We want to bring out a folding GPS camera quadcopter for people who travel light and have never flown before. It has to be 249 g ready to fly, because registration starts at 250 g in most of our markets. Folded, with nothing taken off, it should slip into a belt pouch of 170 x 120 x 65 mm. You open it by hand, and it must stay open in flight. I want 20 minutes (0.33 h) of hover from a full pack, on a budget of 35 W. Our battery room and chargers are set up for 7.6 V packs, so stay with that. Owners should be able to swap the pack with one hand and change a broken blade with a small screwdriver.

The camera shoots 4K through a 110 degree lens onto a microSD card, and tilts from level to straight down. The phone should still get a live picture at 500 m. With hands off the sticks, it has to hold its place outdoors and also low over an indoor floor. It flies in dry weather, spends its life in strong sun, and takes off from hard, flat ground. Charging is by USB-C.

We plan on 50,000 a year. We're a plastics moulder with our own toolroom, which can build tools with up to four side slides and no more. The final assembly line is hand work with screwdrivers and has no soldering stations. Boards, motor leads and packs are soldered in another room and arrive finished.

**Design reasoning**

**1. What 249 g and 20 minutes leave over**

- Energy: 35 W x 0.33 h = 11.6 Wh. Two 3.8 V, 1,600 mAh pouch cells in series give 7.6 V and 12.2 Wh.
- The cells weigh 62 g and four small outrunners 34 g, so 96 g is gone before there is a body. Most shell walls are therefore 0.95 to 1.2 mm.
- Hover needs 0.249 x 9.81 / 4 = 0.61 N a rotor. I size for 1.3 N, or 2.1 times the weight in all.
- At full thrust an arm's hinge sees 1.3 N x 86 mm = 112 N mm. A clumsy landing can put the whole 2.4 N on one leg.

**2. Arms folded on two levels**

An arm reaches 96 mm from its hinge. Two end to end on one flank need 192 mm, and the pouch has 170. Side by side at one height, the 48.8 mm waist plus four 18.6 mm motors comes to 123 mm, over the 120 allowed. So the front arms sit 29.9 mm above the rear ones and fold over them. The price is an order: the front legs sweep through the place of the open rear arms, so the rear pair folds first and opens last.

**3. Rotors with swinging blades**

A rigid 150 mm propeller laid along a folded arm would stick out about 65 mm behind the tail. Each blade instead swings on a shouldered screw, 5.25 mm from the rotor axis, and spinning pulls it straight. One screw frees a broken blade. Blades are PA6-GF30 for stiffness at 0.6 mm edges.

The 1503 motors drive directly. Hover takes 6 mN m against 8 rated; full thrust takes 13 against a peak of 13, so nothing is left above that. Four motors at 3.5 A draw 14 A, and the 5 V supply up to 0.7 A more. That only just fits the 15 A battery plug, so the speed controller cuts back at 15 A.

**4. A hinge that pulls itself home**

A plain friction hinge loosens as it wears and can rest just short of its stop. I use two face cams under a spring, which pull the arm home over the last 28.5 degrees before each stop.

- Spring: 0.9 mm wire, 18.3 N/mm x 1.8 mm = 33 N.
- Holding torque: the ramp rises 1.1 mm in 35 degrees, or 1.8 mm/rad; x 33 N = 60 N mm. Motor reaction is at most 13 N mm.
- Thrust: the spring holds the arm flat on the pin's 7 mm flange up to 33 x 3.5 = 116 N mm. Thrust asks 112, less about 12 for the weight of arm and motor.

The cams are acetal, which slides well on steel but wears on itself, so one of each pair has still to change, say to PBT. The pin is steel, tapped M2 at both ends. Shim, pin, spring and cams form a cartridge that holds together in the arm before the arm is fitted.

**5. Arms as channels, legs as their covers**

A closed tube would need a long core and threaded leads. An open channel lets leads be laid in, and a screwed cover closes it. The same cover carries the front leg or rear foot. The front legs are hollow and hold the 5 GHz antennas, away from the boards.

**6. A body cut at a stepped seam**

The seam between belly and chassis lies at 21.2 mm in the tail and 36.2 mm in the nose. Every arm drops into its hinge seat from above, and the chassis closes over all four. A level seam would leave one pair to be threaded in sideways. The flank vents open at the chassis's top edge, so they need no slide.

**7. A pack that slides out of the tail**

Loading from above would cut a 40 mm hatch in a 48.8 mm roof. From the tail, the pack runs 80 mm through a tunnel. Finger and thumb pinch two latches moulded into its sides, and the same grip draws it. A ridge under the top cover and a groove in the pack's lid stop it going in upside down.

**8. The camera and its tilt**

A 2 g servo sits inside the camera shell and turns it against a cradle. Even 10 g held 5 mm off the axis asks 0.5 mN m; the servo is rated at 10. Hover is 7,500 rpm, or 125 Hz, so the cradle hangs on four hollow silicone dampers. I estimate 27 Hz sideways and 60 Hz upright, still to be tested.

**9. Sensing and wiring**

The GPS and compass sit under the nose cover, ahead of the pack. The pack's plus and minus leads run side by side to limit their field. A flow camera looks down through the belly for indoor hold. Each arm's three phase leads and two lamp leads wrap round the hinge barrel and end in one plug, since the line cannot solder. The speed controller's transistors face vents in the belly.

**Making, at 50,000 a year**

- Belly, chassis, cover, arms, legs, feet, eye bezels, camera shells and cradles: injection-moulded ASA, which stands sun unpainted. Draft is 0.6 degrees on most walls, and the main inside corners are rounded.
- Pack case, lid and button: moulded PC-ABS. The case uses all four slides: two for its end holes, two for the latches.
- Blades: moulded, with a twisted parting line.
- Lenses and light bar: moulded PC. Hinge cams: moulded acetal. Camera bezel: moulded ABS, chromed. Cable grommets: moulded TPU. Dampers: moulded silicone.
- Blade screws and hinge pins: cold-headed, then threaded. Springs: coiled.
- GPS shield and heat spreader: blanked aluminium.
- Speed controller, flight, pack, charge and lamp boards: FR4, soldered in the board room.
- Bought: motors, servo, camera and flow modules, video board, GPS, cells, connectors, standard screws.

**Assembly**

1. Build the hinge cartridge into each arm, pressing the fixed cam onto the pin, fit motor and leads, and screw on the cover.
2. Fit flow camera, video board, speed controller and flight board in the belly.
3. Lower each arm into its seat, screw its pin from below, and plug it in.
4. Lower the chassis with eyes and GPS fitted. Drive two hinge screws from above and four floor screws from below.
5. Fit the nose lamp and hang the camera.
6. Fit the top cover with four screws from below.
7. Fit blades by hand of rotation, then the pack.

An arm comes out only after cover and chassis, so that is a workshop repair.

**Check against the brief**

The changes asked for below, and that of the cams in section 4, are not yet in the model that follows. They hold up its release; only a shorter flight and blades in the picture are yours to accept.

- 249 g: to be tested. The estimate with leads is exactly 249 g, with nothing left for scatter or a microSD card, so shell or bought parts must get lighter; weigh the first article.
- 20 minutes: missed. 12.2 Wh / 35 W = 20.9 min, but that runs the pack flat; about 17 with a fifth kept for landing. Hover has to come down to 12.2 Wh x 0.8 x 60 / 20 min = 29 W through better blades or motors of the same weight, since a bigger pack would break the 249 g.
- 7.6 V: met. 35 W in hover: to be tested.
- Pouch: met as drawn, at about 150 x 106 x 58 mm, with the camera at its longest point of tilt and the blades laid back along the arms.
- Opens by hand: met. The cams ask at most 18.3 x 2.7 x 1.8 = 89 N mm, or 1 N at the motor, plus friction.
- Stays open: met on paper, 60 N mm against 13. The flange's margin at full thrust is only about 16%, and 0.25 mm less squeeze on the spring, by tolerance or creep, uses it up: it needs a longer spring. A landing on one leg makes 2.4 N x 91 mm = 218 N mm, more than the flange's 116, so the arm can tip on its hinge for a moment, as far as the play round its pin lets it; to be tested, after the impact's load on pin and barrel is worked out.
- Tilt from level to straight down: met, 0 to 90 degrees with 1.3 mm to spare under the nose.
- 4K picture: to be tested, and missed in level shots. Front blade tips pass about 46 degrees off the level lens axis, inside its 55 degree half angle, so they will show near the upper corners of a level shot. Where they pass 70 mm off that axis they may be 70 / tan 55 = 49 mm ahead of the lens and are 69, so the camera has to move forward about 20 mm, and the longer nose's weight must be saved elsewhere. That just fills the pouch's 170 mm, so length and balance must still be checked.
- 500 m picture and position hold: to be tested. The radio's link budget comes first, and the flow camera needs a range sensor, as only a barometer gives its height.
- One-hand pack change: to be tested for pinch force. Blade change: met, one screw each.
- Hard, flat ground: met, but the keel clears it by only 1 mm and the flow lens by 2.1 mm. Gravel will touch, and so may a hard landing, until the legs and feet are lengthened.
- Strong sun: to be tested on moulded samples. The PC-ABS, PC and PA6 need UV-stabilised grades. Dry weather: met, but the vents are open and would let rain in.
- USB-C and microSD: met, but the pack must come out to charge, since its socket is in the underside.
- Four slides at most, no soldering on the line: met. Screwdrivers only: missed, as cams are pressed and eyes, lamps and modules glued. The line needs a press and a glue bench; can you add them?
- 50,000 a year: not shown. Line hours, at 62 screws a copter, and tool cavities are still to be worked out.

design.py (build123d, millimetres) builds the pieces and their assembly, and ends with product, the parts list, where each made piece names the folder of its shop programs. Its other words: bodies: what moves as one, the first standing still; joins: how the copies of a body hold; joints: a tree, each at 0 in the pose drawn; after: joints that move first; stops: copies that meet at the end of a range; followers: pushed along until they touch; springs: their two ends; cables: drawn only; order: each copy with the way it comes from, and how far; show: about six seconds of the product at work; comes_out: pulls right out; limbs: a latch, tab or flap that bends as part of its piece; yearly: how many are made in a year; spec: the ratings, loads, sizes and flows of such a product; drives: what moves each axis; tools: tool points with their payload; balances: it walks, flies, swims or balances. Part 1 of 3:

FILE: design.py
"""Folding 249 g camera quadcopter. Nose toward +y, origin on the floor under the middle of the four rotors."""

import math
from functools import cache

from build123d import *


WALL, CHASSIS_WALL = 1.1, 1.2
SKIN = 0.95  # the wall of the top cover, the keel, the chassis's floors, the arms' channels and the legs
DRAFT = 0.6
LEAN = math.tan(math.radians(DRAFT))
SHUT_LEAN = math.tan(math.radians(3))  # of edges along which cavity and core shut on each other
CORNER_R, TIGHT_R, ROOT_R = 0.6, 0.5, 0.3  # inside corners: between walls, where room is short, and at the roots of ribs and bosses
HEAD_SEAT_R = 0.2  # round the floor of a screw's well
LEAD_IN = 0.3
PILOT = 0.78  # pilot hole over diameter, for thread-forming screws
SIDES = (1, -1)

# Axes
HINGE_X, HINGE_Y = 30, 33.5
SWEEP = 30.5  # an open beam's angle from abeam
FOLD, FRONT_FOLD, REAR_FOLD = 123, 123.1, 123.5  # the cams' travel, and where each arm meets the flank
MOTOR_U, MOTOR_V = 86, 8  # the rotor axis along and across its beam
FRONT_Z, REAR_Z = 36.5, 6.6  # undersides of the arms
TILT_Y, TILT_Z, TILT = 72, 22.7, 90

# Body
HALF = 24.4  # half the waist, under the cover
TAIL_Y, CHEST_Y = -52, 45
LOW_SEAM, HIGH_SEAM, TOP_SEAM = 21.2, 36.2, 46
SEAM_RISE, SEAM_BLEND = (1, 7), 4  # y at which the side seam climbs, and the radius of its two bends
FLANK_VENTS, VENT_L, VENT_H = (-43.5, -35), 7.4, 1
SHOULDER_Y, POD_X, NOSE_HALF = 12.4, 35.6, 35.1
KEEL_Z, ARCH_Z = 1, 6  # it stands on its legs and feet, with the keel clear of the floor
KEEL = [(-54, 6.4), (-45, KEEL_Z), (-17, KEEL_Z), (-10, ARCH_Z), (26, ARCH_Z), (33, KEEL_Z), (41.5, KEEL_Z), (47, 4.8)]  # y, z of the underside
KEEL_HALF, KEEL_CHAMFER = 20.8, 60
POD_FLOOR, POD_FRONT, POD_CORNER, CAP_TOP, RAMP_TURN = 3.2, -20.5, -29, 27, 19
FACET_R, FACET_Z, FACET_SLOPE = 74.2, 21.6, 32  # the corner of a pod's cap falls away under the blade tips, from the rotor axis
LEDGE_Z, LEDGE_OUT, LEDGE_T, LEDGE_HALF, LEDGE_TOP = 6.4, 1.8, 1.3, 23, 10.6
MOUTH_W, MOUTH_TOP = 40.4, 42.3
FLOOR_Z = LOW_SEAM - SKIN
RAIL_TOP, RAIL_OUT, BULKHEAD_Y = 24, 21.45, 34
GUIDE_HALF, GUIDE_Y = 19.8, (12, 18, 28.6)  # the guides that centre the pack's nose: their taper, and their end
NOSE_FLOOR = HIGH_SEAM + SKIN
EYE_AT, EYE_Z, EYE_TURN = (27.9, 71.7), 40.7, 34  # the corner face behind the right eye
EYE_W, EYE_H, EYE_DEPTH, EYE_D = 12, 10.2, 2.2, 8
FLOOR_SCREWS = [(s * 17, y) for s in SIDES for y in (-48.1, -10)]
WELL_TOP = 14.6
TAIL_SCREWS, FLANGE_Z = [(s * 14, -55.6) for s in SIDES], TOP_SEAM - CHASSIS_WALL
NOSE_SCREWS = [(s * 30, 53) for s in SIDES]

# Top cover
CROWN_Z, CROWN_Y, CROWN_ACROSS, CROWN_ALONG = 52, 8, 170, 1700  # height and radii of the doubly curved top
COVER_WALL, BEVEL_W, BEVEL_H = SKIN, 1.5, 1.1
PANEL_RISE, PANEL_SLOPE = 2, 2.9
BROW_Z, BAR_W, BAR_H, BAR_Z = 35.8, 24.6, 2.4, 42.6
BAR_BACK = COVER_WALL + 1.1  # the back of the light bar's flange, from the brow's face
COVER_PLAN = [(0, -63, 80), (HALF, -57.4, 5.5), (HALF, SHOULDER_Y, 0.8), (POD_X, 21, 4), (POD_X - 0.2, 68, 5.5), (25, 74, 4), (22, 81.5, 5), (0, 85.8, 75)]
PANEL_PLAN = [(0, -53.6, 55), (17, -50.3, 5), (17, 73.6, 5.5), (0, 77.4, 50)]

# Arms: u runs along the beam from the hinge, v toward the face that is outside when folded
BEAM_IN, BEAM_OUT = -2, 8.6
BEAM_HIGH, RIM_Z, LID_T = 12.2, 9.6, 1.0
FRONT_STEP, REAR_STEP = (25, 9, 10.6), (20, 10.3, 10.6)  # u of the step, height of the root, height of the outer face
KNUCKLE_R, KNUCKLE_H, BARREL_D, BORE_D = 5.2, 8, 8.9, 5.9
WINDOW_U, ROOT_END, ROOT_T, SEAT_T = 11, 17, 1.6, 1.2  # the closed root: its window, its end, its roof, and the seat of the spring
CUP_R, CUP_FLOOR = 9.3, 6.2
LID_SCREWS = [(31, 4.2), *((MOTOR_U + 0.6, MOTOR_V + s * 5.5) for s in SIDES)]  # one in the beam, two beside the leg
LAMP_AT = (50, 4.2)
LEADS_V, GRIP_U = 0.8, 26.2  # the lane of the leads in the channel, and their grommet
LEG_U, LEG_TOP, LEG_TIP = 90.6, (8.8, 9.4), (7.2, 7.2)

# Hinge, from the seat of its fixed cam: a cartridge, preloaded in the arm's barrel, whose face cams pull the arm over centre against either stop
# The spring's 33 N holds an open arm with 60 N mm, and keeps it flat on the pin's flange against 116 N mm; full thrust asks 100
FRONT_SEAT, REAR_SEAT = -6.6, -2.3  # from the underside of the arm
CAM_AF, HEX_H, CAM_BASE, CAM_RISE, CAM_D, CAM_T = 6, 1.3, 2.6, 1.1, 5.6, 1
CAM_RAMP, CAM_CREST = 35, 33
CAM_LIFT = CAM_RISE * (1 - (FOLD / 2 - CAM_CREST) / CAM_RAMP)  # what is left of the ramp at a stop
CAM_REST = CAM_BASE + CAM_RISE + CAM_LIFT
JOURNAL_D, BARREL_FOOT, BARREL_GAP = 5.8, 1.5, 0.15
KEYS, KEY_TURN, KEY_W, KEY_R, KEY_WAY = 4, 45, 1.2, 3.4, 6
GATE_ROOM_W, GATE_ROOM_R = 1.6, 3.6  # reliefs in barrel and seat for the vestiges of the cams' gates, which lie between the lobes
SHIM_Z, SHIM_D, SHIM_T = 13.9, 7, 0.5
PIN_D, PIN_PRESS, PIN_PLAY, PIN_FLANGE_T, PIN_CHAMFER = 3, 0.06, 0.06, 0.7, 0.2
LUG_Z, LUG_T = SHIM_Z + SHIM_T + PIN_FLANGE_T, 1.2
PIN_ENDS = (0.05 - WALL, LUG_Z + LUG_T - 0.05)  # the screws nip the plastic, then bottom on the steel
PIN_THREAD, PIN_TAP_DRILL, PIN_TAPPED, PIN_DRILLED = 2, 1.6, 4.8, 6.4
SPRING_D, SPRING_WIRE, SPRING_COILS, SPRING_FREE = 5.4, 0.9, 4, 9.6
SPRING_Z = CAM_REST + CAM_T
SPRING_L = SHIM_Z - SEAT_T - SPRING_Z

# Motor and blades, from the floor of the cup
BELL_D, BELL_Z, BELL_TOP, BRIDGE_T = 18.6, 3.7, 10.1, 2.2
BELL_CHAMFER = 0.4
BASE_T, BASE_CIRCLE = 2, 11
STATOR_D, STATOR_Z, STATOR_H, TEETH, POLES = 15, 3.9, 3, 12, 14
SHAFT_D, BEARING_D, BEARING_H = 1.5, 4, 2
BEARING_Z = (1, 5.6)
PIVOT_R, HUB_D, HUB_H, HUB_BORE = 5.25, 5.4, 3.4, 2.7
SHOULDER_D, SHOULDER_L, HEAD_D, HEAD_H, STUD_D = 2.5, 3.5, 4.8, 1.2, 1.6
RUN_OUT = 0.4  # the bell's holes are counterbored for the unthreaded neck of the stud
BLADE_L, BLADE_EDGE = 70, 0.6
BLADE_SWING = (-138.6, 141.2)  # from straight out, to where it meets the other blade
# The blades are drawn square on their screws; at rest their end play lets the tips droop by 1.4
# r, leading edge, trailing edge, height, slope of the chord, thickness, camber
BLADE_ROWS = [(0, -2.6, 2.6, 2, 0.05, 1.6, 0), (8, -3.8, 4, 2.1, 0.16, 1.6, 0.1), (16, -6.3, 10, 2.1, 0.22, 1.4, 0.7), (24, -6.8, 10.8, 1.7, 0.24, 1.3, 0.9), (32, -6.7, 9, 1.6, 0.22, 1.2, 0.8),
              (40, -6.4, 7.5, 1.7, 0.2, 1.1, 0.6), (48, -6, 6.1, 1.9, 0.18, 1.1, 0.5), (56, -5.4, 4.8, 2.3, 0.16, 1, 0.3), (64, -4.6, 3.6, 2.8, 0.15, 1, 0.2), (72, -3.8, 3, 3.4, 0.14, 0.9, 0.1)]
BLADE_PLAN = [(1, -2.2), (4, -2.5), (9, -4), (17, -6.3), (28, -6.8), (46, -6.1), (61, -4.7), (BLADE_L - 2, -2.9), (BLADE_L, -0.2), (BLADE_L - 2, 2.4), (60, 4.1), (48, 6.1), (35, 8.4),
              (24, 10.7), (19, 11.2), (15, 9.5), (11, 5.9), (7, 3.4), (4, 2.5), (1, 2.2)]

# name: side, end, heading of the first blade screw, headings of the two blades
CORNERS = {"front right": (1, 1, 5, (269, 102)), "front left": (-1, 1, 129, (249, 268)), "rear right": (1, -1, 8, (94, 221)), "rear left": (-1, -1, 58, (58, 220))}

# Camera and cradle, from the tilt axis
CAMERA_W, CAMERA_H, CAMERA_R, CAMERA_FRONT, CAMERA_BACK = 23.6, 19.2, 4.8, 12, 11
BEZEL_W, BEZEL_H, BEZEL_R, BEZEL_T, LENS_D = 20.4, 16.6, 4, 1.2, 9.6
CAMERA_SCREWS = [(6, 6.4), (-6, -6.4)]
SERVO_X, SERVO_BACK, SERVO_W, SPLINE_D, SPLINE_FLATS, TRUNNION_D = (-4.6, 10.3), -9.5, 6.2, 3, 2.2, 4
DRUM_R, DRUM_IN, DRUM_OUT = 8, 12.1, 19
SENSOR_HALF, SENSOR_T = (7, 4.4), 0.8
SHELF_Z, SHELF_OUT, CRADLE_BACK = (9.2, 10.5), 26, 26
TIE_AT = [(-15.5, 6), (-22.5, 6)]
DAMPERS = [(s * 22.4, y) for s in SIDES for y in (54, 67.5)]
DAMPER_H, DAMPER_NECK, DAMPER_FOOT, DAMPER_CUP = 7, 2.6, 4.9, 8.2
DAMPER_SEAT = TILT_Z + SHELF_Z[1] + DAMPER_H

# Boards and modules
BOARD_Z, BOARD_T = 12, 1.0
ESC_BOX, ESC_HOLES = (-22, 22, -6, 35), [(x, y) for x in (-11, 11) for y in (-2.8, 31.6)]
FLIGHT_BOX, FLIGHT_HOLES = (-19.5, 19.5, -43, -13.6), [(x, y) for x in (-16.4, 16.4) for y in (-39.9, -16.7)]
BOARD_HOLE = 1.8
PAD_D, PAD_HOLE, PAD_BORE, PAD_T, PAD_FREE = 4.4, 3.2, 2.4, 0.6, 0.7  # the flight board's grommets; a flange, fitted and free
LAMP_L, LAMP_W, LAMP_T, LAMP_STAND = 12, 5, 0.8, 2.4
NOSE_LAMP_Y = 80.2  # the face of the lamp board behind the light bar
FLOW_Y, FLOW_W, FLOW_Z = -30, 8, 3
VIDEO_HALF, VIDEO_Y, VIDEO_Z, CHIP_T = 17, 39.2, (2.6, 34.6), 1.2
SPREADER, SPREADER_Z = (26, 16, 0.8), 13
GPS_Y, GPS_Z, GPS_HOLES = 59, 42.4, [(x, y) for x in (-13.5, 13.5) for y in (-9, 9)]
SHIELD = (34, 25, 0.25)

PACK_HALF, PACK_Y, PACK_Z, PACK_WALL, PACK_CHAMFER = 19.9, (-62, 28), (21.25, 41.85), 0.9, 1
CELL, CELL_Y = (34, 61, 7.5), -11.2
PACK_BOARD, PACK_BOARD_Y = (33, 16.6), -57.2
CHARGE_BOARD, CHARGE_X = (17, 16.6), -8
HEADER_AT, HEADER_PITCH, HEADER_H = (-1.7, -5.6), 1.27, 2.5  # joins the two boards back to back
BUTTON_D, BUTTON_Z, BUTTON_PROUD, BUTTON_PLAY, SWITCH_TRAVEL = 5, 31, 0.7, 0.3, 0.25
CHARGE_LAMPS = [(-14 + 2.6 * k, 37.4) for k in range(4)]
USB_X, USB_W = -10.5, 9.8  # the window of the USB-C socket, whose shell is 8.94 x 3.26
# A latch in each side wall: a pinch of 4 N between finger and thumb frees both, and the same grip draws the pack
LATCH_Y, LATCH_Z, LATCH_T, LATCH_SLIT, LATCH_OPEN = (-59.2, -46.6), (23, 40.4), 1.3, 1, 4.6
BARB_Z, BARB_HOLD = 37.5, 0.8
GRIP_Z, GRIP_RIBS = 32, [(-54.2 - 2.1 * k, 1.2 + 0.7 * k) for k in range(3)]  # y, and how far each stands out
RIDGE_X, RIDGE_Y, RIDGE_Z, GROOVE_W, GROOVE_Z = -7, (-50.3, -30), 39.9, 2.4, 39.65  # a ridge under the cover and a groove in the lid key the pack
HOLD_Y, HOLD_LEAD_IN = (17, 26), 2  # the cover's ribs over the pack's nose
BLADE_PITCH, CONTACT_Z = 2.5, (23.8, 27.6)


def polar(r, degrees):
    return r * math.cos(math.radians(degrees)), r * math.sin(math.radians(degrees))


def both_sides(half):
    """A whole outline from the corners of its right half."""
    return [*half, *((-c[0], *c[1:]) for c in reversed(half) if c[0])]


def oblong(x0, x1, y0, y1, r=0):
    return [(x0, y0, r), (x1, y0, r), (x1, y1, r), (x0, y1, r)]


def outline(corners, height, inset=0):
    """Lines and arcs through anticlockwise corners (x, y, radius), moved inward by inset. height: a z, or a function of x and y."""
    lift = lambda p: Vector(p.X, p.Y, height(p.X, p.Y) if callable(height) else height)
    spots, turns, edges = [Vector(c[0], c[1]) for c in corners], [], []
    for k, corner in enumerate(corners):
        a, b = (spots[k] - spots[k - 1]).normalized(), (spots[(k + 1) % len(spots)] - spots[k]).normalized()
        turn = math.atan2(a.cross(b).Z, a.dot(b))
        inward = Vector(-a.Y - b.Y, a.X + b.X).normalized()
        p = spots[k] + inward * (inset / math.cos(turn / 2))
        r = max(corner[2] - inset * math.copysign(1, turn), 0.2) if len(corner) > 2 and corner[2] else 0
        run = r * abs(math.tan(turn / 2))
        turns.append((p - a * run, p + inward * math.copysign(r / math.cos(turn / 2) - r, turn), p + b * run, r))
    for k, (start, middle, end, r) in enumerate(turns):
        edges.append(Edge.make_line(lift(turns[k - 1][2]), lift(start)))
        if r:
            edges.append(Edge.make_three_point_arc(lift(start), lift(middle), lift(end)))
    return Wire(edges)


def stack(corners, *levels):
    """A solid through one outline at several (height, inset)."""
    return Solid.make_loft([outline(corners, *level) for level in levels], ruled=True)


def drafted(corners, root, tip, inset=0):
    """An outline at z = root that narrows by the draft toward z = tip."""
    return stack(corners, (root, inset), (tip, inset + abs(tip - root) * LEAN))


def prism(corners, z0, z1):
    return Solid.extrude(Face(outline(corners, z0)), (0, 0, z1 - z0))


def rib(x0, x1, y0, y1, root, tip, r=0):
    return drafted(oblong(*sorted((x0, x1)), *sorted((y0, y1)), r), root, tip)


def notch(corners, mouth, end):
    """A gap in a wall's edge, with this outline at z = end; its sides lean apart toward z = mouth."""
    return stack(corners, (mouth, -abs(end - mouth) * SHUT_LEAN), (end, 0))


def slab(x0, x1, y0, y1, z0, z1, r=0):
    return prism(oblong(*sorted((x0, x1)), *sorted((y0, y1)), r), z0, z1)


def peg(x, y, d, root, tip):
    """A boss or cored hole of diameter d at z = root, with draft toward z = tip."""
    return Solid.make_cone(d / 2, d / 2 - abs(tip - root) * LEAN, abs(tip - root), Plane((x, y, root), z_dir=(0, 0, tip - root)))


def rooted(x, y, d, root, tip, r=ROOT_R):
    """A drafted boss with a cove round its root, where it stands on a wall at z = root."""
    high, foot = abs(tip - root), d / 2 + r + 0.02
    half = outline([(0, -0.4), (foot, -0.4), (foot, 0), (d / 2, 0, r), (d / 2 - high * LEAN, high), (0, high)], 0)
    return Plane((x, y, root), z_dir=(0, 0, tip - root)).location * Solid.revolve(Plane.XZ.location * Face(half), 360, Axis.Z)


def well(x, y, d, mouth, floor, r=CORNER_R):
    """A cored hole that is rounded into its floor."""
    return rounded(peg(x, y, d, mouth, floor), lambda p: near(p.Z, floor), r)


def rod(x, y, d, z0, z1):
    return Solid.make_cylinder(d / 2, z1 - z0, Plane((x, y, z0)))


def lead_in(x, y, d, z, way, size=LEAD_IN):
    """The chamfer at the mouth of a hole that runs from z along way."""
    return Solid.make_cone(d / 2 + size, d / 2 - 0.1, size + 0.1, Plane((x, y, z), z_dir=(0, 0, way)))


def hexagon(x, y, flats, turn):
    return [(x + dx, y + dy) for dx, dy in (polar(flats / math.sqrt(3), turn + 60 * k) for k in range(6))]


def pair(*solids):
    """Solids of the right side, and their mirror images."""
    return [*solids, *(s.mirror(Plane.YZ) for s in solids)]


def along_y(solid):
    """A solid drawn in (x, z, y), stood up in the product's axes."""
    return solid.mirror(Plane(origin=(0, 0, 0), z_dir=(0, 1, -1)))


def along_x(solid):
    """A solid drawn in (y, z, x), stood up in the product's axes."""
    return Plane.YZ.location * solid


def creases(piece, where):
    """The sharp edges of a piece whose middle suits where, each with the normals of its two faces."""
    sides = {}
    for face in piece.faces():
        for edge in face.edges():
            if where(edge @ 0.5):
                sides.setdefault(edge, []).append(face.normal_at(edge @ 0.5))
    return {edge: normals for edge, normals in sides.items() if len(normals) == 2 and normals[0].get_angle(normals[1]) > 15}


def inside_corners(piece, where):
    solid = piece.solids()[0]
    return [edge for edge, (a, b) in creases(solid, where).items() if solid.is_inside(edge @ 0.5 + (a - b).normalized() * 0.02)]


def rounded(room, where, r=CORNER_R):
    """A hollow with its edges rounded, so that the walls round it meet in coves."""
    return room.solid().fillet(r, list(creases(room, where)))


def near(a, b, within=0.01):
    return abs(a - b) < within


def beside(spots, r):
    """Picks what lies within r of the spots (x, y)."""
    return lambda p: any(math.dist((p.X, p.Y), spot) < r for spot in spots)


def stop_y(x):
    """Where the outer face of an open arm lies, fore or aft of the origin."""
    return HINGE_Y + (x - HINGE_X) * math.tan(math.radians(SWEEP)) + (BEAM_OUT + 0.02) / math.cos(math.radians(SWEEP))


CAM_TURN = FOLD / 2 - SWEEP  # the fixed cam's lobes lie at mid travel


# Top cover

def crown_z(x, y):
    return CROWN_Z - x * x / (2 * CROWN_ACROSS) - (y - CROWN_Y) ** 2 / (2 * CROWN_ALONG)


@cache
def under_crown(rise):
    """All that lies under the crowned top, raised by rise."""
    top, reach = CROWN_Z + rise, 45
    edge = top - CROWN_ACROSS + math.sqrt(CROWN_ACROSS ** 2 - reach ** 2)
    with BuildPart() as dome:
        with BuildSketch(Plane.XZ.offset(-CROWN_Y)):
            with BuildLine():
                ThreePointArc((-reach, edge), (0, top), (reach, edge))
                Polyline((reach, edge), (reach, 0), (-reach, 0), (-reach, edge))
            make_face()
        spine = Axis((0, CROWN_Y, CROWN_Z - CROWN_ALONG), (1, 0, 0))
        revolve(axis=spine, revolution_arc=8)
    return dome.part.solid().rotate(spine, -4)


def brow_room(wall=COVER_WALL):
    """Inside the skirt and the brow."""
    return stack(both_sides(COVER_PLAN), (BROW_Z - wall, wall - 0.2), (TOP_SEAM + 0.2, wall + 0.05), (TOP_SEAM + 8, wall + 0.5))


@cache
def cover_body(wall=0.0):
    """The cover's skin, or with wall the room under it: bevelled rim, crowned top, raised panel."""
    rim, panel = both_sides(COVER_PLAN), both_sides(PANEL_PLAN)
    level = lambda rise: lambda x, y: crown_z(x, y) + rise
    with BuildPart() as cover:
        drop = 1.25 * wall
        # Inside, a steeper facet fills the corner between skirt and bevel
        corner = [(level(-BEVEL_H - 3 * wall), 0), (level(-drop), BEVEL_W)] if wall else [(level(-BEVEL_H), 0)]
        add(stack(rim, (BROW_Z - 2 * wall, -0.2), *corner, (level(BEVEL_H / 2 - drop), 1.5 * BEVEL_W), (60, 1.5 * BEVEL_W)))
        add(under_crown(-wall), mode=Mode.INTERSECT)
        if wall:
            add(brow_room(wall), mode=Mode.INTERSECT)
        over = 0.6 if wall else 0.3  # how far the slope runs on past the panel
        wide, narrow = 0.3 * wall - 1.3 * PANEL_SLOPE, 0.3 * wall + over * PANEL_SLOPE
        slope = stack(panel, (TOP_SEAM - 2, wide), (level(-0.3 * PANEL_RISE - wall), wide), (level((1 + over) * PANEL_RISE - wall), narrow), (60, narrow))
        add(slope & under_crown(PANEL_RISE - wall))
    return cover.part.solid()


def behind_brow():
    """Under the seam only the brow is left, between the eyes."""
    low = BROW_Z - 2
    return stack(both_sides([(70, -90), (70, 110), (46.5, 110), (21.1, 72.8)]), (low, (low - TOP_SEAM) * SHUT_LEAN), (TOP_SEAM, 0))


def bar_slot(less=0.0):
    return along_y(slab(-BAR_W / 2 + less, BAR_W / 2 - less, BAR_Z - BAR_H / 2 + less, BAR_Z + BAR_H / 2 - less, 78, 110, BAR_H / 2 - less - 0.05))


@cache
def make_top_cover():
    with BuildPart() as cover:
        add(cover_body())
        add([cover_body(COVER_WALL), behind_brow(), bar_slot()], mode=Mode.SUBTRACT)
        # Ribs that hold the battery's nose down, the ridge that keys it and holds its tail, tabs that locate the cover inside the flanks, screw bosses
        hold = rib(11.4, 12.6, *HOLD_Y, 55, MOUTH_TOP)
        hold = hold.chamfer(HOLD_LEAD_IN, None, hold.edges().group_by(Axis.Z)[0].group_by(Axis.Y)[0])
        add(pair(hold & under_crown(PANEL_RISE - COVER_WALL / 2)))
        fillet(inside_corners(cover, lambda p: near(abs(p.X), 12, 0.7) and HOLD_Y[0] - 1 < p.Y < HOLD_Y[1] + 1), ROOT_R)
        add(rib(RIDGE_X - 0.75, RIDGE_X + 0.75, *RIDGE_Y, 55, RIDGE_Z, 0.5) & under_crown(PANEL_RISE - COVER_WALL / 2) & cover_body(COVER_WALL / 2).fuse(slab(-20, 20, -60, 0, 30, TOP_SEAM)))
        inside = pair(*(rib(21.7, 23.15, y, y + 1.2, 52, TOP_SEAM - 1.6) for y in (-47, -16, 8)))
        inside += [peg(x, y, 3.4, 53, TOP_SEAM) for x, y in TAIL_SCREWS] + [peg(x, y, 4, 52, NOSE_FLOOR) for x, y in NOSE_SCREWS]
        add([s & under_crown(-COVER_WALL / 2) for s in inside])
        fillet(inside_corners(cover, beside(TAIL_SCREWS + NOSE_SCREWS, 2.1)), ROOT_R)
        add([peg(x, y, 1.4 * PILOT, TOP_SEAM, TOP_SEAM + 3.6) for x, y in TAIL_SCREWS], mode=Mode.SUBTRACT)
        add([peg(x, y, 1.7 * PILOT + 0.04, NOSE_FLOOR, NOSE_FLOOR + 7) for x, y in NOSE_SCREWS], mode=Mode.SUBTRACT)
    return cover.part


# Belly and chassis: one drafted hull, cut at a stepped seam

BELLY_PLAN = both_sides([(HALF, TAIL_Y), (HALF, CHEST_Y, 3)])
POD_PLAN = [(HALF - 1, TAIL_Y - 0.7), (HALF + 0.4, TAIL_Y - 0.7), (POD_X, -stop_y(POD_X) - 0.8, 1), (POD_X, POD_CORNER, 2.5), (HALF - 1, POD_FRONT + 0.8)]
POD_ROOM_PLAN = [(HALF - 3, TAIL_Y - 2), *POD_PLAN[2:4], (HALF - 3, POD_FRONT + 2.3)]
CHEEK_PLAN = [(HALF - 0.8, SHOULDER_Y - 0.5), (26.6, 14.4), (26.6, 15.9), (HALF - 0.8, 13.5)]
SHELF_PLAN = [(HALF - 0.8, SHOULDER_Y - 0.5), (POD_X, 22, 2.5), (POD_X, 39, 2.5), (HALF - 0.8, 42)]
EYE_SLOPE = math.tan(math.radians(EYE_TURN))
CHASSIS_PLAN = both_sides([(HALF, TAIL_Y), (HALF, stop_y(HALF) - 0.1), (NOSE_HALF, stop_y(NOSE_HALF) - 0.1, 0.8), (NOSE_HALF, EYE_AT[1] - (NOSE_HALF - EYE_AT[0]) * EYE_SLOPE, 0.8),
                           (21.5, EYE_AT[1] + (EYE_AT[0] - 21.5) * EYE_SLOPE), (19.5, 79.6), (0, 83.4, 60)])
CHASSIS_ROOM_PLAN = [(x, y, CHASSIS_WALL + 1) if y == TAIL_Y or abs(x) == NOSE_HALF else (x, y, *r) for x, y, *r in CHASSIS_PLAN]  # rounder inside
POD_WALL = HALF - 0.19  # the flank's face inside a rear pod, at its top
LINK_END = SEAM_RISE[0] - 3  # of the strips that tie the tunnel's rails to the flanks
LINK_TOP = LOW_SEAM + CHASSIS_WALL
LEAD_Y = (22.4, 28.4)  # the notches through which the arms' leads come in


def hull(plan, z0, z1, wall=0.0):
    return drafted(plan, z1, z0, wall + (TOP_SEAM - z1) * LEAN)


def keel(wall=0.0):
    """The chamfered, arched underside, or with wall the floor over it."""
    x, run = KEEL_HALF - wall * math.tan(math.radians(KEEL_CHAMFER / 2)), 8
    rise = run * math.tan(math.radians(KEEL_CHAMFER))
    slopes = [0, *(math.atan2(z1 - z0, y1 - y0) for (y0, z0), (y1, z1) in zip(KEEL, KEEL[1:])), 0]
    knots = [y - wall * math.tan((before + after) / 2) for (y, _), before, after in zip(KEEL, slopes, slopes[1:])]
    rows = [[(-x, z + wall), (x, z + wall), (x + run, z + wall + rise), (x + run, 60), (-x - run, 60), (-x - run, z + wall + rise)] for _, z in KEEL]
    return Solid.make_loft([Wire.make_polygon([(u, y, z) for u, z in row]) for row, y in zip(rows, knots)], ruled=True)


def tail_ramp(wall=0.0):
    """All above the slope under the back of the right rear pod."""
    ramp = along_x(prism([(KEEL[0][0], KEEL[0][1] + wall + 1), (KEEL[1][0], wall + 1), (0, wall + 1), (0, 30), (KEEL[0][0], 30)], 0, 60))
    return ramp.rotate(Axis((HALF, TAIL_Y, 0), (0, 0, 1)), RAMP_TURN)


def above_seam():
    return along_x(prism([(-100, LOW_SEAM), (SEAM_RISE[0], LOW_SEAM, SEAM_BLEND), (SEAM_RISE[1], HIGH_SEAM, SEAM_BLEND), (120, HIGH_SEAM), (120, 90), (-100, 90)], -70, 70))


def rear_slot():
    """The way of the right rear arm through its pod; the back of it is the arm's stop."""
    x, rise = POD_WALL + (LOW_SEAM + 2.3 - REAR_Z) * LEAN, LOW_SEAM + 2.3 - REAR_Z
    return stack([(x, -stop_y(x)), (70, -stop_y(70)), (70, POD_FRONT + 2), (x, POD_FRONT + 2)], (REAR_Z - 0.3, 0), (LOW_SEAM + 2, -rise * LEAN))


def behind_slot_end(x0, x1):
    """The flank's face inside the pod ends along a leaning edge."""
    low, high, y = REAR_Z - 0.3, LOW_SEAM + 2, POD_FRONT + 0.2
    return along_x(prism([(-70, low), (y, low), (y + (high - low) * SHUT_LEAN, high), (-70, high)], x0, x1))


def belly_notches():
    """Ways for the rear arms' leads, and a window for the camera's plugs."""
    return [*pair(rib(21, HALF + 1, -LEAD_Y[1] - 0.4, -LEAD_Y[0] - 0.4, LOW_SEAM + 1, REAR_Z + 1.4)), notch(oblong(-8.8, 8.8, CHEST_Y - 2, 80), HIGH_SEAM + 1, 21)]


def chest_vents():
    return [along_y(slab(x - 0.75, x + 0.75, 8, 18, CHEST_Y - 2, CHEST_Y + 1, 0.7)) for x in range(-12, 13, 4)]


def video_clips(root, tip, seat):
    """Forks that take two corners of the video board."""
    fork = rib(VIDEO_HALF - 2.6, VIDEO_HALF + 1.4, VIDEO_Y - 1.3, VIDEO_Y + BOARD_T + 1.3, root, tip)
    return pair(fork - slab(0, VIDEO_HALF + 0.1, VIDEO_Y - 0.08, VIDEO_Y + BOARD_T + 0.08, *sorted((seat, 2 * tip - seat))))


def hinge_socket(y, seat, top, turn):
    """Room for the foot of a barrel, a hexagon for its fixed cam, relieved at two flats, and the hole for its pin."""
    hole = PIN_D + PIN_PLAY
    flats = hexagon(HINGE_X, y, CAM_AF + 0.1, turn)
    relief = Location((HINGE_X, y), turn) * slab(-GATE_ROOM_W / 2, GATE_ROOM_W / 2, -GATE_ROOM_R, GATE_ROOM_R, seat, seat + HEX_H, ROOT_R)
    return [peg(HINGE_X, y, BARREL_D + 2 * BARREL_GAP, top, seat + HEX_H), stack(flats, (seat, 0), (seat + HEX_H - LEAD_IN, 0), (seat + HEX_H, -LEAD_IN)), relief,
            rod(HINGE_X, y, hole, seat - WALL - 1, seat)]


@cache
def make_belly():
    top = HIGH_SEAM + 1
    with BuildPart() as belly:
        add(hull(BELLY_PLAN, -1, top) & keel())
        rise = LOW_SEAM + 1 - POD_FLOOR - 2
        add(pair(stack(POD_PLAN, (POD_FLOOR, 0.9), (POD_FLOOR + 2, rise * LEAN), (LOW_SEAM + 1, 0)) & tail_ramp()))
        add(pair(slab(KEEL_HALF + 0.8, HALF + 1, TAIL_Y + 1, POD_FRONT - 0.7, POD_FLOOR, LEDGE_TOP) & tail_ramp()))
        add(pair(behind_slot_end(HALF - 1, HALF + 1) & slab(0, 40, -LEAD_Y[0], 0, 0, top)))
        # The lip round the foot of the tail
        lip = lambda inset: slab(inset - LEDGE_HALF, LEDGE_HALF - inset, LEDGE_Z + inset, LOW_SEAM, TAIL_Y - LEDGE_OUT, TAIL_Y + 1, 3 - inset)
        add(along_y(lip(0) - lip(LEDGE_T)) & slab(-HALF, HALF, -60, 0, 0, LEDGE_TOP))
        # Shelves under the front arms, hollow beneath
        underside = along_y(prism([(20, 28.9), (40, 32.7), (40, 50), (20, 50)], 0, 60))
        hollow = rounded(drafted(SHELF_PLAN, 28, HIGH_SEAM - WALL, WALL + 0.05), lambda p: p.Z > 29)
        add(pair((drafted(SHELF_PLAN, HIGH_SEAM, 28) & underside) - hollow))
        add(rounded(hull(BELLY_PLAN, -1, top + 1, WALL) & keel(SKIN), lambda p: p.Z < 30), mode=Mode.SUBTRACT)
        pod_room = stack(POD_ROOM_PLAN, (POD_FLOOR + WALL, WALL + 0.6), (POD_FLOOR + 2.4, WALL + rise * LEAN), (LOW_SEAM + 2, WALL)) & tail_ramp(WALL + 0.2)
        pod_room = rounded(pod_room & rib(POD_WALL, 60, -70, 0, LOW_SEAM + 2, POD_FLOOR), lambda p: p.X < HALF + 0.2 and p.Z < LOW_SEAM - 1)
        add(pair(pod_room, rear_slot()), mode=Mode.SUBTRACT)
        add([above_seam(), *belly_notches()], mode=Mode.SUBTRACT)
        # Hinge seats, the front ones in a boss that ties flank and skirt
        front, rear, reach = FRONT_Z + FRONT_SEAT, REAR_Z + REAR_SEAT, BARREL_D / 2 + BARREL_GAP + WALL
        add(pair(rib(HALF - 0.8, POD_X - 0.1, HINGE_Y - reach, HINGE_Y + reach, HIGH_SEAM - 0.5, front + HEX_H - WALL, 3.5),
                 slab(HINGE_X - 2.6, HINGE_X + 1, HINGE_Y + reach - 0.5, HINGE_Y + reach + 0.9, front + HEX_H - WALL, HIGH_SEAM - 0.5),
                 peg(HINGE_X, HINGE_Y, 9.4, front + HEX_H, front - WALL), peg(HINGE_X, -HINGE_Y, 9.8, POD_FLOOR + 0.6, rear + HEX_H)))
        add(pair(*hinge_socket(HINGE_Y, front, HIGH_SEAM, -CAM_TURN), lead_in(HINGE_X, HINGE_Y, BARREL_D + 2 * BARREL_GAP, HIGH_SEAM, -1),
                 *hinge_socket(-HINGE_Y, rear, REAR_Z, CAM_TURN)), mode=Mode.SUBTRACT)
        # Screw wells, board posts, the flow camera's pocket, the video board's forks
        inside = [peg(x, y, 6, 0, WELL_TOP) for x, y in FLOOR_SCREWS]
        inside += [peg(x, y, 3.6, 0, BOARD_Z) for x, y in ESC_HOLES] + [peg(x, y, 4.1, 0, BOARD_Z - PAD_T) for x, y in FLIGHT_HOLES]
        pocket = FLOW_W / 2 + 0.1
        inside += [slab(-pocket - 1.2, pocket + 1.2, FLOW_Y - pocket - 1.2, FLOW_Y + pocket + 1.2, 0, FLOW_Z + 2) - slab(-pocket, pocket, FLOW_Y - pocket, FLOW_Y + pocket, FLOW_Z, 6)]
        inside += video_clips(0, VIDEO_Z[0] + 2.8, VIDEO_Z[0])
        add([s & keel(WALL / 2) for s in inside])
        on_post, round_pocket = beside(ESC_HOLES + FLIGHT_HOLES, 2.1), beside([(0, FLOW_Y)], 6)
        fillet(inside_corners(belly, lambda p: on_post(p) or round_pocket(p) and p.Z < FLOW_Z - 0.1), ROOT_R)
        holes = [s for x, y in FLOOR_SCREWS for s in (well(x, y, 3.9, -1, WELL_TOP - WALL, HEAD_SEAT_R), rod(x, y, 1.9, 0, WELL_TOP))]
        holes += [peg(x, y, 1.4 * PILOT + 0.03, z, z - 4.6) for spots, z in ((ESC_HOLES, BOARD_Z), (FLIGHT_HOLES, BOARD_Z - PAD_T)) for x, y in spots]
        # The flow camera's window, the microSD slot (card 11 x 1) with a notch for a nail, vents under the speed controller and before the video board
        holes += [rod(0, FLOW_Y, 5.4, 0, FLOW_Z), slab(-6, 6, VIDEO_Y - 1.7, VIDEO_Y - 0.2, 0, VIDEO_Z[0]), rod(0, VIDEO_Y - 2.2, 6, 0, VIDEO_Z[0])]
        holes += [slab(s * 2, s * 16, y, y + 1.5, ARCH_Z - 1, ARCH_Z + 2, 0.7) for s in SIDES for y in range(2, 24, 3)]
        add(holes + chest_vents(), mode=Mode.SUBTRACT)
    return belly.part


def cap_body(wall=0.0):
    """The sloping, bevelled cap of the right rear pod."""
    top = lambda rise: lambda x, y: CAP_TOP - wall + rise - (x - HALF) * 0.32
    if wall:
        sides = drafted([(HALF + 0.1 - wall, TAIL_Y - 1), (*POD_PLAN[2][:2], 2 * WALL), POD_PLAN[3], (HALF + 0.1 - wall, POD_FRONT + 0.8)], LOW_SEAM - 3, CAP_TOP + 2, wall)
    else:
        plan = [(HALF - 4, TAIL_Y - 0.7), *POD_PLAN[1:4], (HALF - 4, POD_FRONT + 3.1)]
        sides = stack(plan, (LOW_SEAM, 0), (top(-0.9), 0), (top(0.4), 1.3), (CAP_TOP + 4, 1.3))
    run, (x, y, _) = 1 / math.tan(math.radians(FACET_SLOPE)), RR.rotor.position
    foot = FACET_R + wall / math.sin(math.radians(FACET_SLOPE)) - 4 * run
    under_blades = Solid.make_cone(foot, foot + 12 * run, 12, Plane((x, y, FACET_Z - 4)))
    return (sides & along_y(prism([(HALF - 1, 15), (40, 15), (40, top(0)(40, 0)), (HALF - 1, top(0)(HALF - 1, 0))], -60, 0))) - under_blades


def cap_gussets(foot):
    """A cross of ribs under the right cap, through its hinge."""
    return rib(HINGE_X - 0.7, HINGE_X + 0.7, -55, -15, CAP_TOP, foot).fuse(rib(HALF - 1, POD_X + 1, -HINGE_Y - 0.7, -HINGE_Y + 0.7, CAP_TOP, foot))


def cap_boss(foot):
    return peg(HINGE_X, -HINGE_Y, 5.6, CAP_TOP - 1, foot)


def cap_pockets():
    """The four hollows under the right cap, between its gussets."""
    pockets = cap_body(WALL).cut(cap_gussets(LOW_SEAM - 4), cap_boss(LOW_SEAM - 4))
    return [rounded(pocket, lambda p: p.Z > LOW_SEAM - 2.9) for pocket in pockets.solids()]


def eye_place(side):
    """On the corner face behind an eye: x along the face, y up, z out."""
    out = polar(1, 90 - side * EYE_TURN)
    return Plane((side * EYE_AT[0], EYE_AT[1], EYE_Z), x_dir=(-out[1], out[0], 0), z_dir=(*out, 0)).location


def chassis_notches():
    """Open from above: the seats of the eyes' spigots, the vents in the flanks, and the room of the light bar."""
    seat = eye_place(1) * prism(both_sides([(2.42, -2.55, 2.5), (2.42 + 11.55 * SHUT_LEAN, 9)]), -1.5, 40)
    vents = [along_x(slab(y, y + VENT_L, TOP_SEAM - VENT_H, TOP_SEAM + 1, HALF - 2, HALF + 20, 0.4)) for y in FLANK_VENTS]
    return [*pair(seat, *vents), notch(both_sides([(18, 75.6), (24, 78.9), (24, 110)]), TOP_SEAM + 1, NOSE_FLOOR + 2)]


def mouth():
    side = MOUTH_W / 2
    return along_y(prism([(-side, LOW_SEAM), (side, LOW_SEAM), (side, MOUTH_TOP, 1.2), (-side, MOUTH_TOP, 1.2)], TAIL_Y - 1, TAIL_Y + WALL + 0.45))


def lead_notch(mouth=HIGH_SEAM - 1):
    return notch(oblong(HALF - CHASSIS_WALL - 0.1, HALF + 0.6, *LEAD_Y), mouth, 42.9)


def tunnel():
    """The battery's floor, its rails with the guides for the pack's nose, and the strips that tie them to the flanks."""
    side, start, (taper, straight, end) = MOUTH_W / 2, TAIL_Y + WALL + 0.5, GUIDE_Y
    rail = [(side - 0.08, start), (RAIL_OUT, start), (RAIL_OUT, end), (GUIDE_HALF, end), (GUIDE_HALF, straight), (side - 0.08, taper)]
    on_rail = lambda z: (RAIL_OUT - (z - LOW_SEAM) * LEAN, z)
    strip = [(side + 0.6, FLOOR_Z), (RAIL_OUT, FLOOR_Z), (RAIL_OUT, LOW_SEAM, CORNER_R), (RAIL_OUT + 0.8, LOW_SEAM), (RAIL_OUT + 0.8, LINK_TOP),
             (*on_rail(LINK_TOP), CORNER_R), on_rail(LINK_TOP + 1), (side + 0.6, LINK_TOP + 1)]
    with BuildPart() as bed:
        add(slab(-RAIL_OUT, RAIL_OUT, start, BULKHEAD_Y + CHASSIS_WALL, FLOOR_Z, LOW_SEAM))
        add(pair(drafted(rail, LOW_SEAM, RAIL_TOP)))
        fillet(inside_corners(bed, lambda p: abs(p.X) < side and p.Y < end - 1), CORNER_R)
        add(pair(along_y(prism(strip, start, LINK_END))))
    return bed.part

@cache
def make_chassis():
    with BuildPart() as chassis:
        add(hull(CHASSIS_PLAN, LOW_SEAM - 1, TOP_SEAM) & above_seam())
        add(pair(cap_body(), drafted(CHEEK_PLAN, TOP_SEAM, HIGH_SEAM)))
        # The flange under the cover's tail; the lugs over the front hinges, each in a deck that ties it to its arm's stop and bridges the notch of the leads
        under = lambda y: FLANGE_Z + (TAIL_SCREWS[0][1] - y) * LEAN
        add(prism(both_sides([(0, -62, 79), (23.8, -56.6, 4.6), (23.8, TAIL_Y + 0.6)]), 40, TOP_SEAM) & along_x(prism([(-65, under(-65)), (-50, under(-50)), (-50, 50), (-65, 50)], -30, 30)))
        lug = FRONT_Z + FRONT_SEAT + LUG_Z
        add(pair(prism([(HALF - 1.4, HINGE_Y - 4), (HINGE_X + 3.2, HINGE_Y - 3.1, 3), (HINGE_X + 3.2, HINGE_Y + 3.1, 3), (HALF - 1.4, HINGE_Y + 4)], lug, lug + LUG_T)))
        deck, edge = FRONT_Z + FRONT_STEP[1] + 0.25, HINGE_X + 3.2
        plan = [(HALF - 1.4, 16), (HALF + 1.6, 17), (edge, 23.5, 2), (edge, stop_y(edge) + 2), (HALF - 1.4, stop_y(HALF) + 1.2)]
        add(pair(prism(plan, deck, deck + LUG_T) - slab(HINGE_X - 2.2, edge + 1, HINGE_Y - 2.2, HINGE_Y + 2.2, deck - 1, deck + 2, 2)))
        fillet([e for e in inside_corners(chassis, lambda p: abs(p.X) > HALF - 0.3) if e.length > 7], TIGHT_R)
        add([hull(CHASSIS_ROOM_PLAN, 10, TOP_SEAM + 1, CHASSIS_WALL), *pair(*cap_pockets())], mode=Mode.SUBTRACT)
        # The floor of the nose, and the battery tunnel with its bulkhead and end stops
        add(slab(-40, 40, BULKHEAD_Y + 1, 90, HIGH_SEAM, NOSE_FLOOR) & hull(CHASSIS_PLAN, 10, TOP_SEAM, WALL / 2))
        add(pair(slab(MOUTH_W / 2 + 0.6, HALF - 0.8, TAIL_Y + 0.8, LINK_END, LOW_SEAM, LINK_TOP)))
        fillet(inside_corners(chassis, lambda p: near(p.Z, NOSE_FLOOR) or near(p.Z, LINK_TOP) or near(p.X, 0) and p.Y < TAIL_Y + 1), CORNER_R)
        add(tunnel())
        add(along_x(prism([(BULKHEAD_Y, LOW_SEAM), (BULKHEAD_Y + CHASSIS_WALL, LOW_SEAM), (BULKHEAD_Y + CHASSIS_WALL + 0.2, NOSE_FLOOR), (BULKHEAD_Y + 0.2, NOSE_FLOOR)], -19.6, 19.6)))
        fillet(inside_corners(chassis, lambda p: near(p.X, 0) and near(p.Y, BULKHEAD_Y, 2)), CORNER_R)
        add(pair(rib(14, 15.3, PACK_Y[1], BULKHEAD_Y + 0.5, LOW_SEAM, RAIL_TOP)))
        # Raised cups for the camera's dampers
        add([rooted(x, y, DAMPER_CUP + 2 * WALL, NOSE_FLOOR, DAMPER_SEAT + CHASSIS_WALL, CORNER_R) for x, y in DAMPERS])
        # Bosses: floor screws, rear hinge pins with their gussets, GPS posts; forks for the video board
        boss = REAR_Z + REAR_SEAT + LUG_Z
        add([rooted(x, y, 3.9, FLOOR_Z, WELL_TOP) for x, y in FLOOR_SCREWS] + [rooted(x, GPS_Y + y, 3.5, NOSE_FLOOR, GPS_Z) for x, y in GPS_HOLES])
        foot, under_cap = boss + 0.6, slab(HALF + 0.3, POD_X - 0.7, -60, 0, 0, LOW_SEAM)
        cone = Solid.make_cone(3.4, 7.5, LOW_SEAM - foot, Plane((HINGE_X, -HINGE_Y, foot)))
        add(pair(cap_boss(boss) & under_cap, cap_gussets(foot) & cone & under_cap) + video_clips(HIGH_SEAM + 0.5, VIDEO_Z[1] - 2.6, VIDEO_Z[1] + 0.1))
        holes = [mouth()] + chassis_notches() + pair(lead_notch())
        for y, z, depth in ((HINGE_Y, lug, LUG_T), (-HINGE_Y, boss, 3.7)):
            holes += pair(rod(HINGE_X, y, PIN_D + PIN_PLAY, z, z + depth), lead_in(HINGE_X, y, PIN_D + PIN_PLAY, z, 1))
        holes += [peg(x, y, 1.7 * PILOT + 0.04, WELL_TOP, FLOOR_Z + 0.1) for x, y in FLOOR_SCREWS] + [peg(x, GPS_Y + y, 1.4 * PILOT + 0.03, GPS_Z, NOSE_FLOOR + 0.4) for x, y in GPS_HOLES]
        holes += [rod(x, y, 1.6, 44, 47) for x, y in TAIL_SCREWS] + [rod(x, y, 1.9, 35, 38) for x, y in NOSE_SCREWS]
        holes += [s for x, y in DAMPERS for s in (well(x, y, DAMPER_CUP, HIGH_SEAM, DAMPER_SEAT), rod(x, y, DAMPER_NECK + 0.1, 35, 45), lead_in(x, y, DAMPER_NECK + 0.1, DAMPER_SEAT, 1))]
        # Lattice in the floor; ways for the battery plug, the leads and their plugs
        holes += [slab(x - 3.4, x + 3.4, y, y + 12, FLOOR_Z - 1, LOW_SEAM + 1, 1.5) for x in (-9.6, 0, 9.6) for y in (-42, -27, -12, 3)]
        holes += pair(*(slab(15, 18.8, y, y + 12, FLOOR_Z - 1, LOW_SEAM + 1, 1.5) for y in (-42, -27, -5)))
        holes += [slab(-7.6, 7.6, 21.5, BULKHEAD_Y - 0.1, FLOOR_Z - 1, LOW_SEAM + 1), *pair(slab(19.6, 22, GUIDE_Y[2] + 0.4, BULKHEAD_Y + 2, FLOOR_Z - 1, LOW_SEAM + 0.5))]
        holes += pair(slab(18.9, 22.4, 36.2, 43.6, HIGH_SEAM - 0.5, NOSE_FLOOR + 1, 0.5))
        add(holes, mode=Mode.SUBTRACT)
        # Forks for the lamp board behind the light bar
        back = NOSE_LAMP_Y - LAMP_T
        fork = rib(LAMP_L / 2 - 1.1, LAMP_L / 2 + 1.2, back - 1.2, NOSE_LAMP_Y + 1.1, NOSE_FLOOR - 0.5, BAR_Z)
        add(pair(fork - slab(0, LAMP_L / 2 + 0.1, back - 0.05, NOSE_LAMP_Y + 0.05, BAR_Z - LAMP_W / 2, TOP_SEAM)))
    return chassis.part


@cache
def make_eye_bezel():
    with BuildPart() as bezel:
        with BuildSketch():
            RectangleRounded(EYE_W, EYE_H, 2.4)
        extrude(amount=EYE_DEPTH)
        fillet(bezel.edges().group_by(Axis.Z)[-1], 0.6)
        add(rod(0, 0, 5, -1.3, 0))  # spigot
        chamfer(bezel.edges().sort_by(Axis.Z)[0], LEAD_IN)
        add([rod(0, 0, EYE_D + 0.06, EYE_DEPTH - 1.2, EYE_DEPTH), lead_in(0, 0, EYE_D + 0.06, EYE_DEPTH, -1), rod(0, 0, 2.5, -2, 2)], mode=Mode.SUBTRACT)
    return bezel.part


@cache
def make_eye_lens():
    """A dark disc with a fine grille in relief; trim, with no sensor behind it."""
    with BuildPart() as lens:
        with BuildSketch():
            Circle(EYE_D / 2)
        extrude(amount=1.1)
        with BuildSketch(Plane.XY.offset(1.1)):
            with HexLocations(0.7, 7, 7) as spots:
                cells = [p.position for p in spots.local_locations if p.position.length < EYE_D / 2 - 0.8]
            with Locations(*cells):
                RegularPolygon(0.55, 6)
        extrude(amount=-0.1, mode=Mode.SUBTRACT)
    return lens.part


@cache
def make_light_bar():
    """Fills the slot in the brow; its flange is glued behind it."""
    rim = both_sides(COVER_PLAN)
    skin = lambda inset: stack(rim, (BAR_Z - 5, inset), (BAR_Z + 5, inset))
    with BuildPart() as bar:
        add(along_y(slab(-BAR_W / 2 - 1, BAR_W / 2 + 1, BAR_Z - 2.2, BAR_Z + 2.2, 78, 90, 1)) & (skin(COVER_WALL + 0.06) - skin(BAR_BACK)))
        add(bar_slot(0.05) & (skin(0) - skin(COVER_WALL + 0.5)))
    return bar.part


# Arms

BEAM_PLAN = [(2, -4.7), (7, BEAM_IN, 7), (81, BEAM_IN, 20), (MOTOR_U, MOTOR_V - CUP_R + 0.15), (MOTOR_U + 2, MOTOR_V), (MOTOR_U - 5.4, MOTOR_V + 7.4), (MOTOR_U - 13.6, BEAM_OUT, 16),
             (3.4, BEAM_OUT, 6), (-3.1, 4), (-2, -2)]
CHANNEL_PLAN = [(WINDOW_U - 1.4, BEAM_IN + 1.2), (24, BEAM_IN), *BEAM_PLAN[2:7], (24, BEAM_OUT), (WINDOW_U - 1.4, BEAM_OUT - 0.55)]  # the walls thicken toward the root
TIP_PLAN = oblong(MOTOR_U + 7, MOTOR_U + CUP_R + 0.6, MOTOR_V - 3, MOTOR_V + 3, 1.2)
MOTOR_SCREWS = [(MOTOR_U + u, MOTOR_V + v) for u, v in (polar(BASE_CIRCLE / 2, 120 * k) for k in range(3))]
LEG_RIB = [(-7.4, 1.5), (-0.2, 1.5), (3, 3.75), (5.6, 3.75), (5.6, 4.95), (2.7, 4.95), (-0.6, 2.9), (-7.4, 2.9)]  # from the rotor axis
ROOT_CORE = (2.4, 5.2, 2)  # u, v and diameter
LID_BOSS = 2.7  # where the bosses of an arm and its cover meet


def under_beam_top(step, wall=0.0):
    """All under a beam's top, which slopes outward, steps down at the root and dips into the cup."""
    u, root, outer = step
    root, u = root - wall, u + 0.7 * wall

    def profile(v):
        high = lambda inner, out: inner + (out - inner) * (v - BEAM_IN) / (BEAM_OUT - BEAM_IN) - wall
        p = [Vector(x, v, z) for x, z in ((-9, root), (u - 5.5, root), (u + 1, high(BEAM_HIGH, outer)), (68, high(BEAM_HIGH - 0.2, RIM_Z + 0.3)), (76.4, RIM_Z - 0.1 - wall), (99, RIM_Z - 0.1 - wall), (99, -5), (-9, -5))]
        ease = lambda a, b: Edge.make_bezier(a, Vector((a.X + b.X) / 2, v, a.Z), Vector((a.X + b.X) / 2, v, b.Z), b)
        return Wire([(ease if k in (1, 3) else Edge.make_line)(p[k], p[(k + 1) % 8]) for k in range(8)])

    return Solid.make_loft([profile(-6), profile(19)], ruled=True)


def channel(step, wall):
    """The hollow of the beam, a wall away from its skin, from the floor of the cup and from the pocket in the root."""
    apex = step[0] - 6 + 2 * wall
    pocket = drafted([(-8, -8), (apex, -8), (apex, BEAM_IN + WALL), (4.4 + wall, BEAM_OUT), (-8, BEAM_OUT)], 14, KNUCKLE_H - wall * ROOT_T / WALL)
    cup = peg(MOTOR_U, MOTOR_V, 2 * (CUP_R - WALL + wall) - 0.3, 14, CUP_FLOOR - wall)
    skin = wall * SKIN / WALL
    room = (drafted(CHANNEL_PLAN, 0, 14, skin) & under_beam_top(step, skin)).solid()
    if wall == WALL:  # the channel itself has coves under its roof
        room = room.fillet(TIGHT_R, [e for e in room.edges() if e.bounding_box().min.Z > 5 and abs(e.tangent_at(0.5).X) > 0.3 and WINDOW_U - 0.1 < e.center().X < MOTOR_U - 4])
    return room - pocket - cup


def lead_window():
    """The leads leave the beam here, and wrap round the barrel."""
    r, wall, roof = BARREL_D / 2, BEAM_OUT - ROOT_T, KNUCKLE_H - ROOT_T
    window = prism([(-8, -40), (WINDOW_U, -40), (WINDOW_U, wall), (r + 0.1, wall, 1), (r, 0), (-r, 0), (-r - 0.1, 9), (-8, 9)], LID_T, roof)
    return rounded(window - rod(0, 0, BARREL_D, 0, KNUCKLE_H), lambda p: not near(p.Z, (LID_T + roof) / 2) and -5 < p.X < WINDOW_U - 0.1 and -1 < p.Y < 8.9, TIGHT_R)


def keyways(seat):
    """For the sliding cam's keys, and on either side for its gate."""
    foot = seat + BARREL_FOOT
    way = lambda half: rib(1, KEY_R + 1, -half, half, foot, foot + KEY_WAY) & peg(0, 0, 2 * KEY_R + 0.24, foot, foot + KEY_WAY)
    return [*(way(KEY_W / 2 + 0.12).rotate(Axis.Z, KEY_TURN + 360 / KEYS * k) for k in range(KEYS)), *(way(GATE_ROOM_W / 2).rotate(Axis.Z, 90 * s) for s in SIDES)]


def cup_passage():
    return rib(MOTOR_U - 12, MOTOR_U - 5.2, 2.8, 7.3, 0, RIM_Z - WALL - 0.3)


@cache
def arm_shape(step, seat):
    """A closed root round the hinge, then a channel, open below, to the motor cup."""
    foot, top = seat + BARREL_FOOT, seat + SHIM_Z
    with BuildPart() as arm:
        add(drafted(BEAM_PLAN, LID_T, 14) & under_beam_top(step))
        long_edges = [e for e in arm.edges() if e.bounding_box().min.Z > KNUCKLE_H and abs(e.tangent_at(0.5).X) > 0.3 and 3 < e.center().X < MOTOR_U - 9]
        fillet(long_edges, 0.6)
        add([peg(0, 0, 2 * KNUCKLE_R, LID_T, KNUCKLE_H), peg(MOTOR_U, MOTOR_V, 2 * CUP_R, LID_T, RIM_Z), drafted(TIP_PLAN, LID_T, 5.4)])
        add([prism(BEAM_PLAN, 0, LID_T) & slab(-9, ROOT_END, -9, 9, 0, LID_T), rod(0, 0, 2 * KNUCKLE_R, 0, LID_T)])
        # The pocket in the root, which runs out over the knuckle
        add(prism([(-8, -8), (5, -8), (5, BEAM_IN + WALL), (step[0] - 6, BEAM_IN + WALL), (5.4, 6.4), (-8, 6.4)], KNUCKLE_H, 14), mode=Mode.SUBTRACT)
        add([channel(step, WALL), *(well(MOTOR_U, MOTOR_V, 2 * (CUP_R - WALL), *ends, TIGHT_R) for ends in ((0, CUP_FLOOR - WALL), (RIM_Z + 1, CUP_FLOOR)))], mode=Mode.SUBTRACT)
        add([lead_window(), cup_passage()], mode=Mode.SUBTRACT)
        # The barrel goes on below the knuckle, and in a rear arm above it; in a front arm the shim lies in a recess
        add(rooted(0, 0, BARREL_D, 0, foot, TIGHT_R))
        if top > KNUCKLE_H:
            add(rooted(0, 0, BARREL_D, KNUCKLE_H, top, TIGHT_R))
        else:
            add(rod(0, 0, SHIM_D + 0.3, top, KNUCKLE_H), mode=Mode.SUBTRACT)
        # Screw bosses; the barrel's two journals and its keyways; a cored hole in the thick of the root
        add([peg(*LID_SCREWS[0], 3.3, 10.6, LID_BOSS), *(rooted(u, v, 3.3, CUP_FLOOR - WALL, LID_BOSS) for u, v in LID_SCREWS[1:])])
        fillet(inside_corners(arm, beside(LID_SCREWS[:1], 1.7)), ROOT_R)
        holes = [peg(0, 0, BORE_D, foot, top - SEAT_T), lead_in(0, 0, BORE_D, foot, 1), rod(0, 0, PIN_D + 0.1, foot, top), lead_in(0, 0, PIN_D + 0.1, top, -1), *keyways(seat), peg(*ROOT_CORE, 0, KNUCKLE_H - ROOT_T)]
        holes += [peg(u, v, 1.4 * PILOT + 0.03, LID_BOSS, 7) for u, v in LID_SCREWS] + [rod(u, v, 1.8, 4, 7) for u, v in MOTOR_SCREWS] + [rod(MOTOR_U, MOTOR_V, 4, 4, 7)]
        add(holes, mode=Mode.SUBTRACT)
    return arm.part


def leg_body(length, wall=0.0):
    """A tapered post under the outer half of the cup, or with wall its hollow."""
    top, tip = LEG_TOP, LEG_TIP
    section = lambda u, size, r, z, inset: outline(oblong(u - size[0] / 2, u + size[0] / 2, MOTOR_V - size[1] / 2, MOTOR_V + size[1] / 2, r), z, inset + wall)
    rows = [section(LEG_U, top, 3.3, LID_T + 0.1 if wall else 0, 0), section(LEG_U + 0.4, tip, 2.7, -length + (wall or 0.7), 0)]
    return Solid.make_loft(rows if wall else [*rows, section(LEG_U + 0.4, tip, 2.7, -length, 0.7)], ruled=True)


def lens_slot(less=0.0):
    u, v = LAMP_AT
    return oblong(u - 4 + less, u + 4 - less, v - 1.5 + less, v + 1.5 - less, 1.2 - less)


@cache
def arm_cover_shape(leg):
    """Closes the channel, and carries the leg or foot."""
    with BuildPart() as lid:
        with BuildSketch():
            add([Face(outline(BEAM_PLAN, 0)), Face(outline(TIP_PLAN, 0))])
            with Locations((MOTOR_U, MOTOR_V)):
                Circle(CUP_R)
            add([Face(outline(oblong(-9, ROOT_END + 0.1, -9, 9), 0)), Face(outline(lens_slot(), 0))], mode=Mode.SUBTRACT)
            add(Face(outline(CHANNEL_PLAN, 0, SKIN + 0.1)) & Face(outline(oblong(0, ROOT_END + 1, -9, 9), 0)))
        extrude(amount=LID_T)
        add(leg_body(leg))
        # Screw seats, lips that locate it in the channel, and two ribs that carry the leg's walls on under the motor
        in_cup = rod(MOTOR_U, MOTOR_V, 2 * (CUP_R - WALL - 0.1), 0, CUP_FLOOR)
        add([rod(*LID_SCREWS[0], 5.2, LID_T, LID_BOSS), *(rod(u, v, 5.4, LID_T, LID_BOSS) & in_cup for u, v in LID_SCREWS[1:])])
        add([slab(u, u + 6, v, v + 0.9, LID_T, LID_T + 1) for u in (36, 60) for v in (BEAM_IN + SKIN + 0.1, BEAM_OUT - SKIN - 1)])
        brace = drafted([(MOTOR_U + u, MOTOR_V + v) for u, v in LEG_RIB], LID_T, CUP_FLOOR - WALL - 0.2)
        add([brace, brace.mirror(Plane.XZ.offset(-MOTOR_V))])
        add([leg_body(leg, SKIN), *(s for u, v in LID_SCREWS for s in (rod(u, v, 3, -1, LID_BOSS - WALL), rod(u, v, 1.6, 0, 4)))], mode=Mode.SUBTRACT)
    return lid.part


def other_hand(shape):
    with BuildPart() as piece:
        add(shape)
        mirror(about=Plane.XZ, mode=Mode.REPLACE)
    return piece.part


def make_front_right_arm():
    return arm_shape(FRONT_STEP, FRONT_SEAT)


def make_front_left_arm():
    return other_hand(arm_shape(FRONT_STEP, FRONT_SEAT))


def make_rear_left_arm():
    return arm_shape(REAR_STEP, REAR_SEAT)


def make_rear_right_arm():
    return other_hand(arm_shape(REAR_STEP, REAR_SEAT))


def make_front_right_leg():
    return arm_cover_shape(FRONT_Z)


def make_front_left_leg():
    return other_hand(arm_cover_shape(FRONT_Z))


def make_rear_left_foot():
    return arm_cover_shape(REAR_Z)


def make_rear_right_foot():
    return other_hand(arm_cover_shape(REAR_Z))


@cache
def make_arm_lens():
    """A window under each arm, with two stands for the lamp board."""
    u, v = LAMP_AT
    with BuildPart() as lens:
        with BuildSketch():
            RectangleRounded(LAMP_L, LAMP_W, 0.5)
        extrude(amount=WALL)
        add(prism(lens_slot(0.05), -LID_T, 0).translate((-u, -v, 0)))
        add(pair(slab(LAMP_L / 2 - 1.2, LAMP_L / 2, -1.9, 1.9, WALL, LAMP_STAND)))
    return lens.part
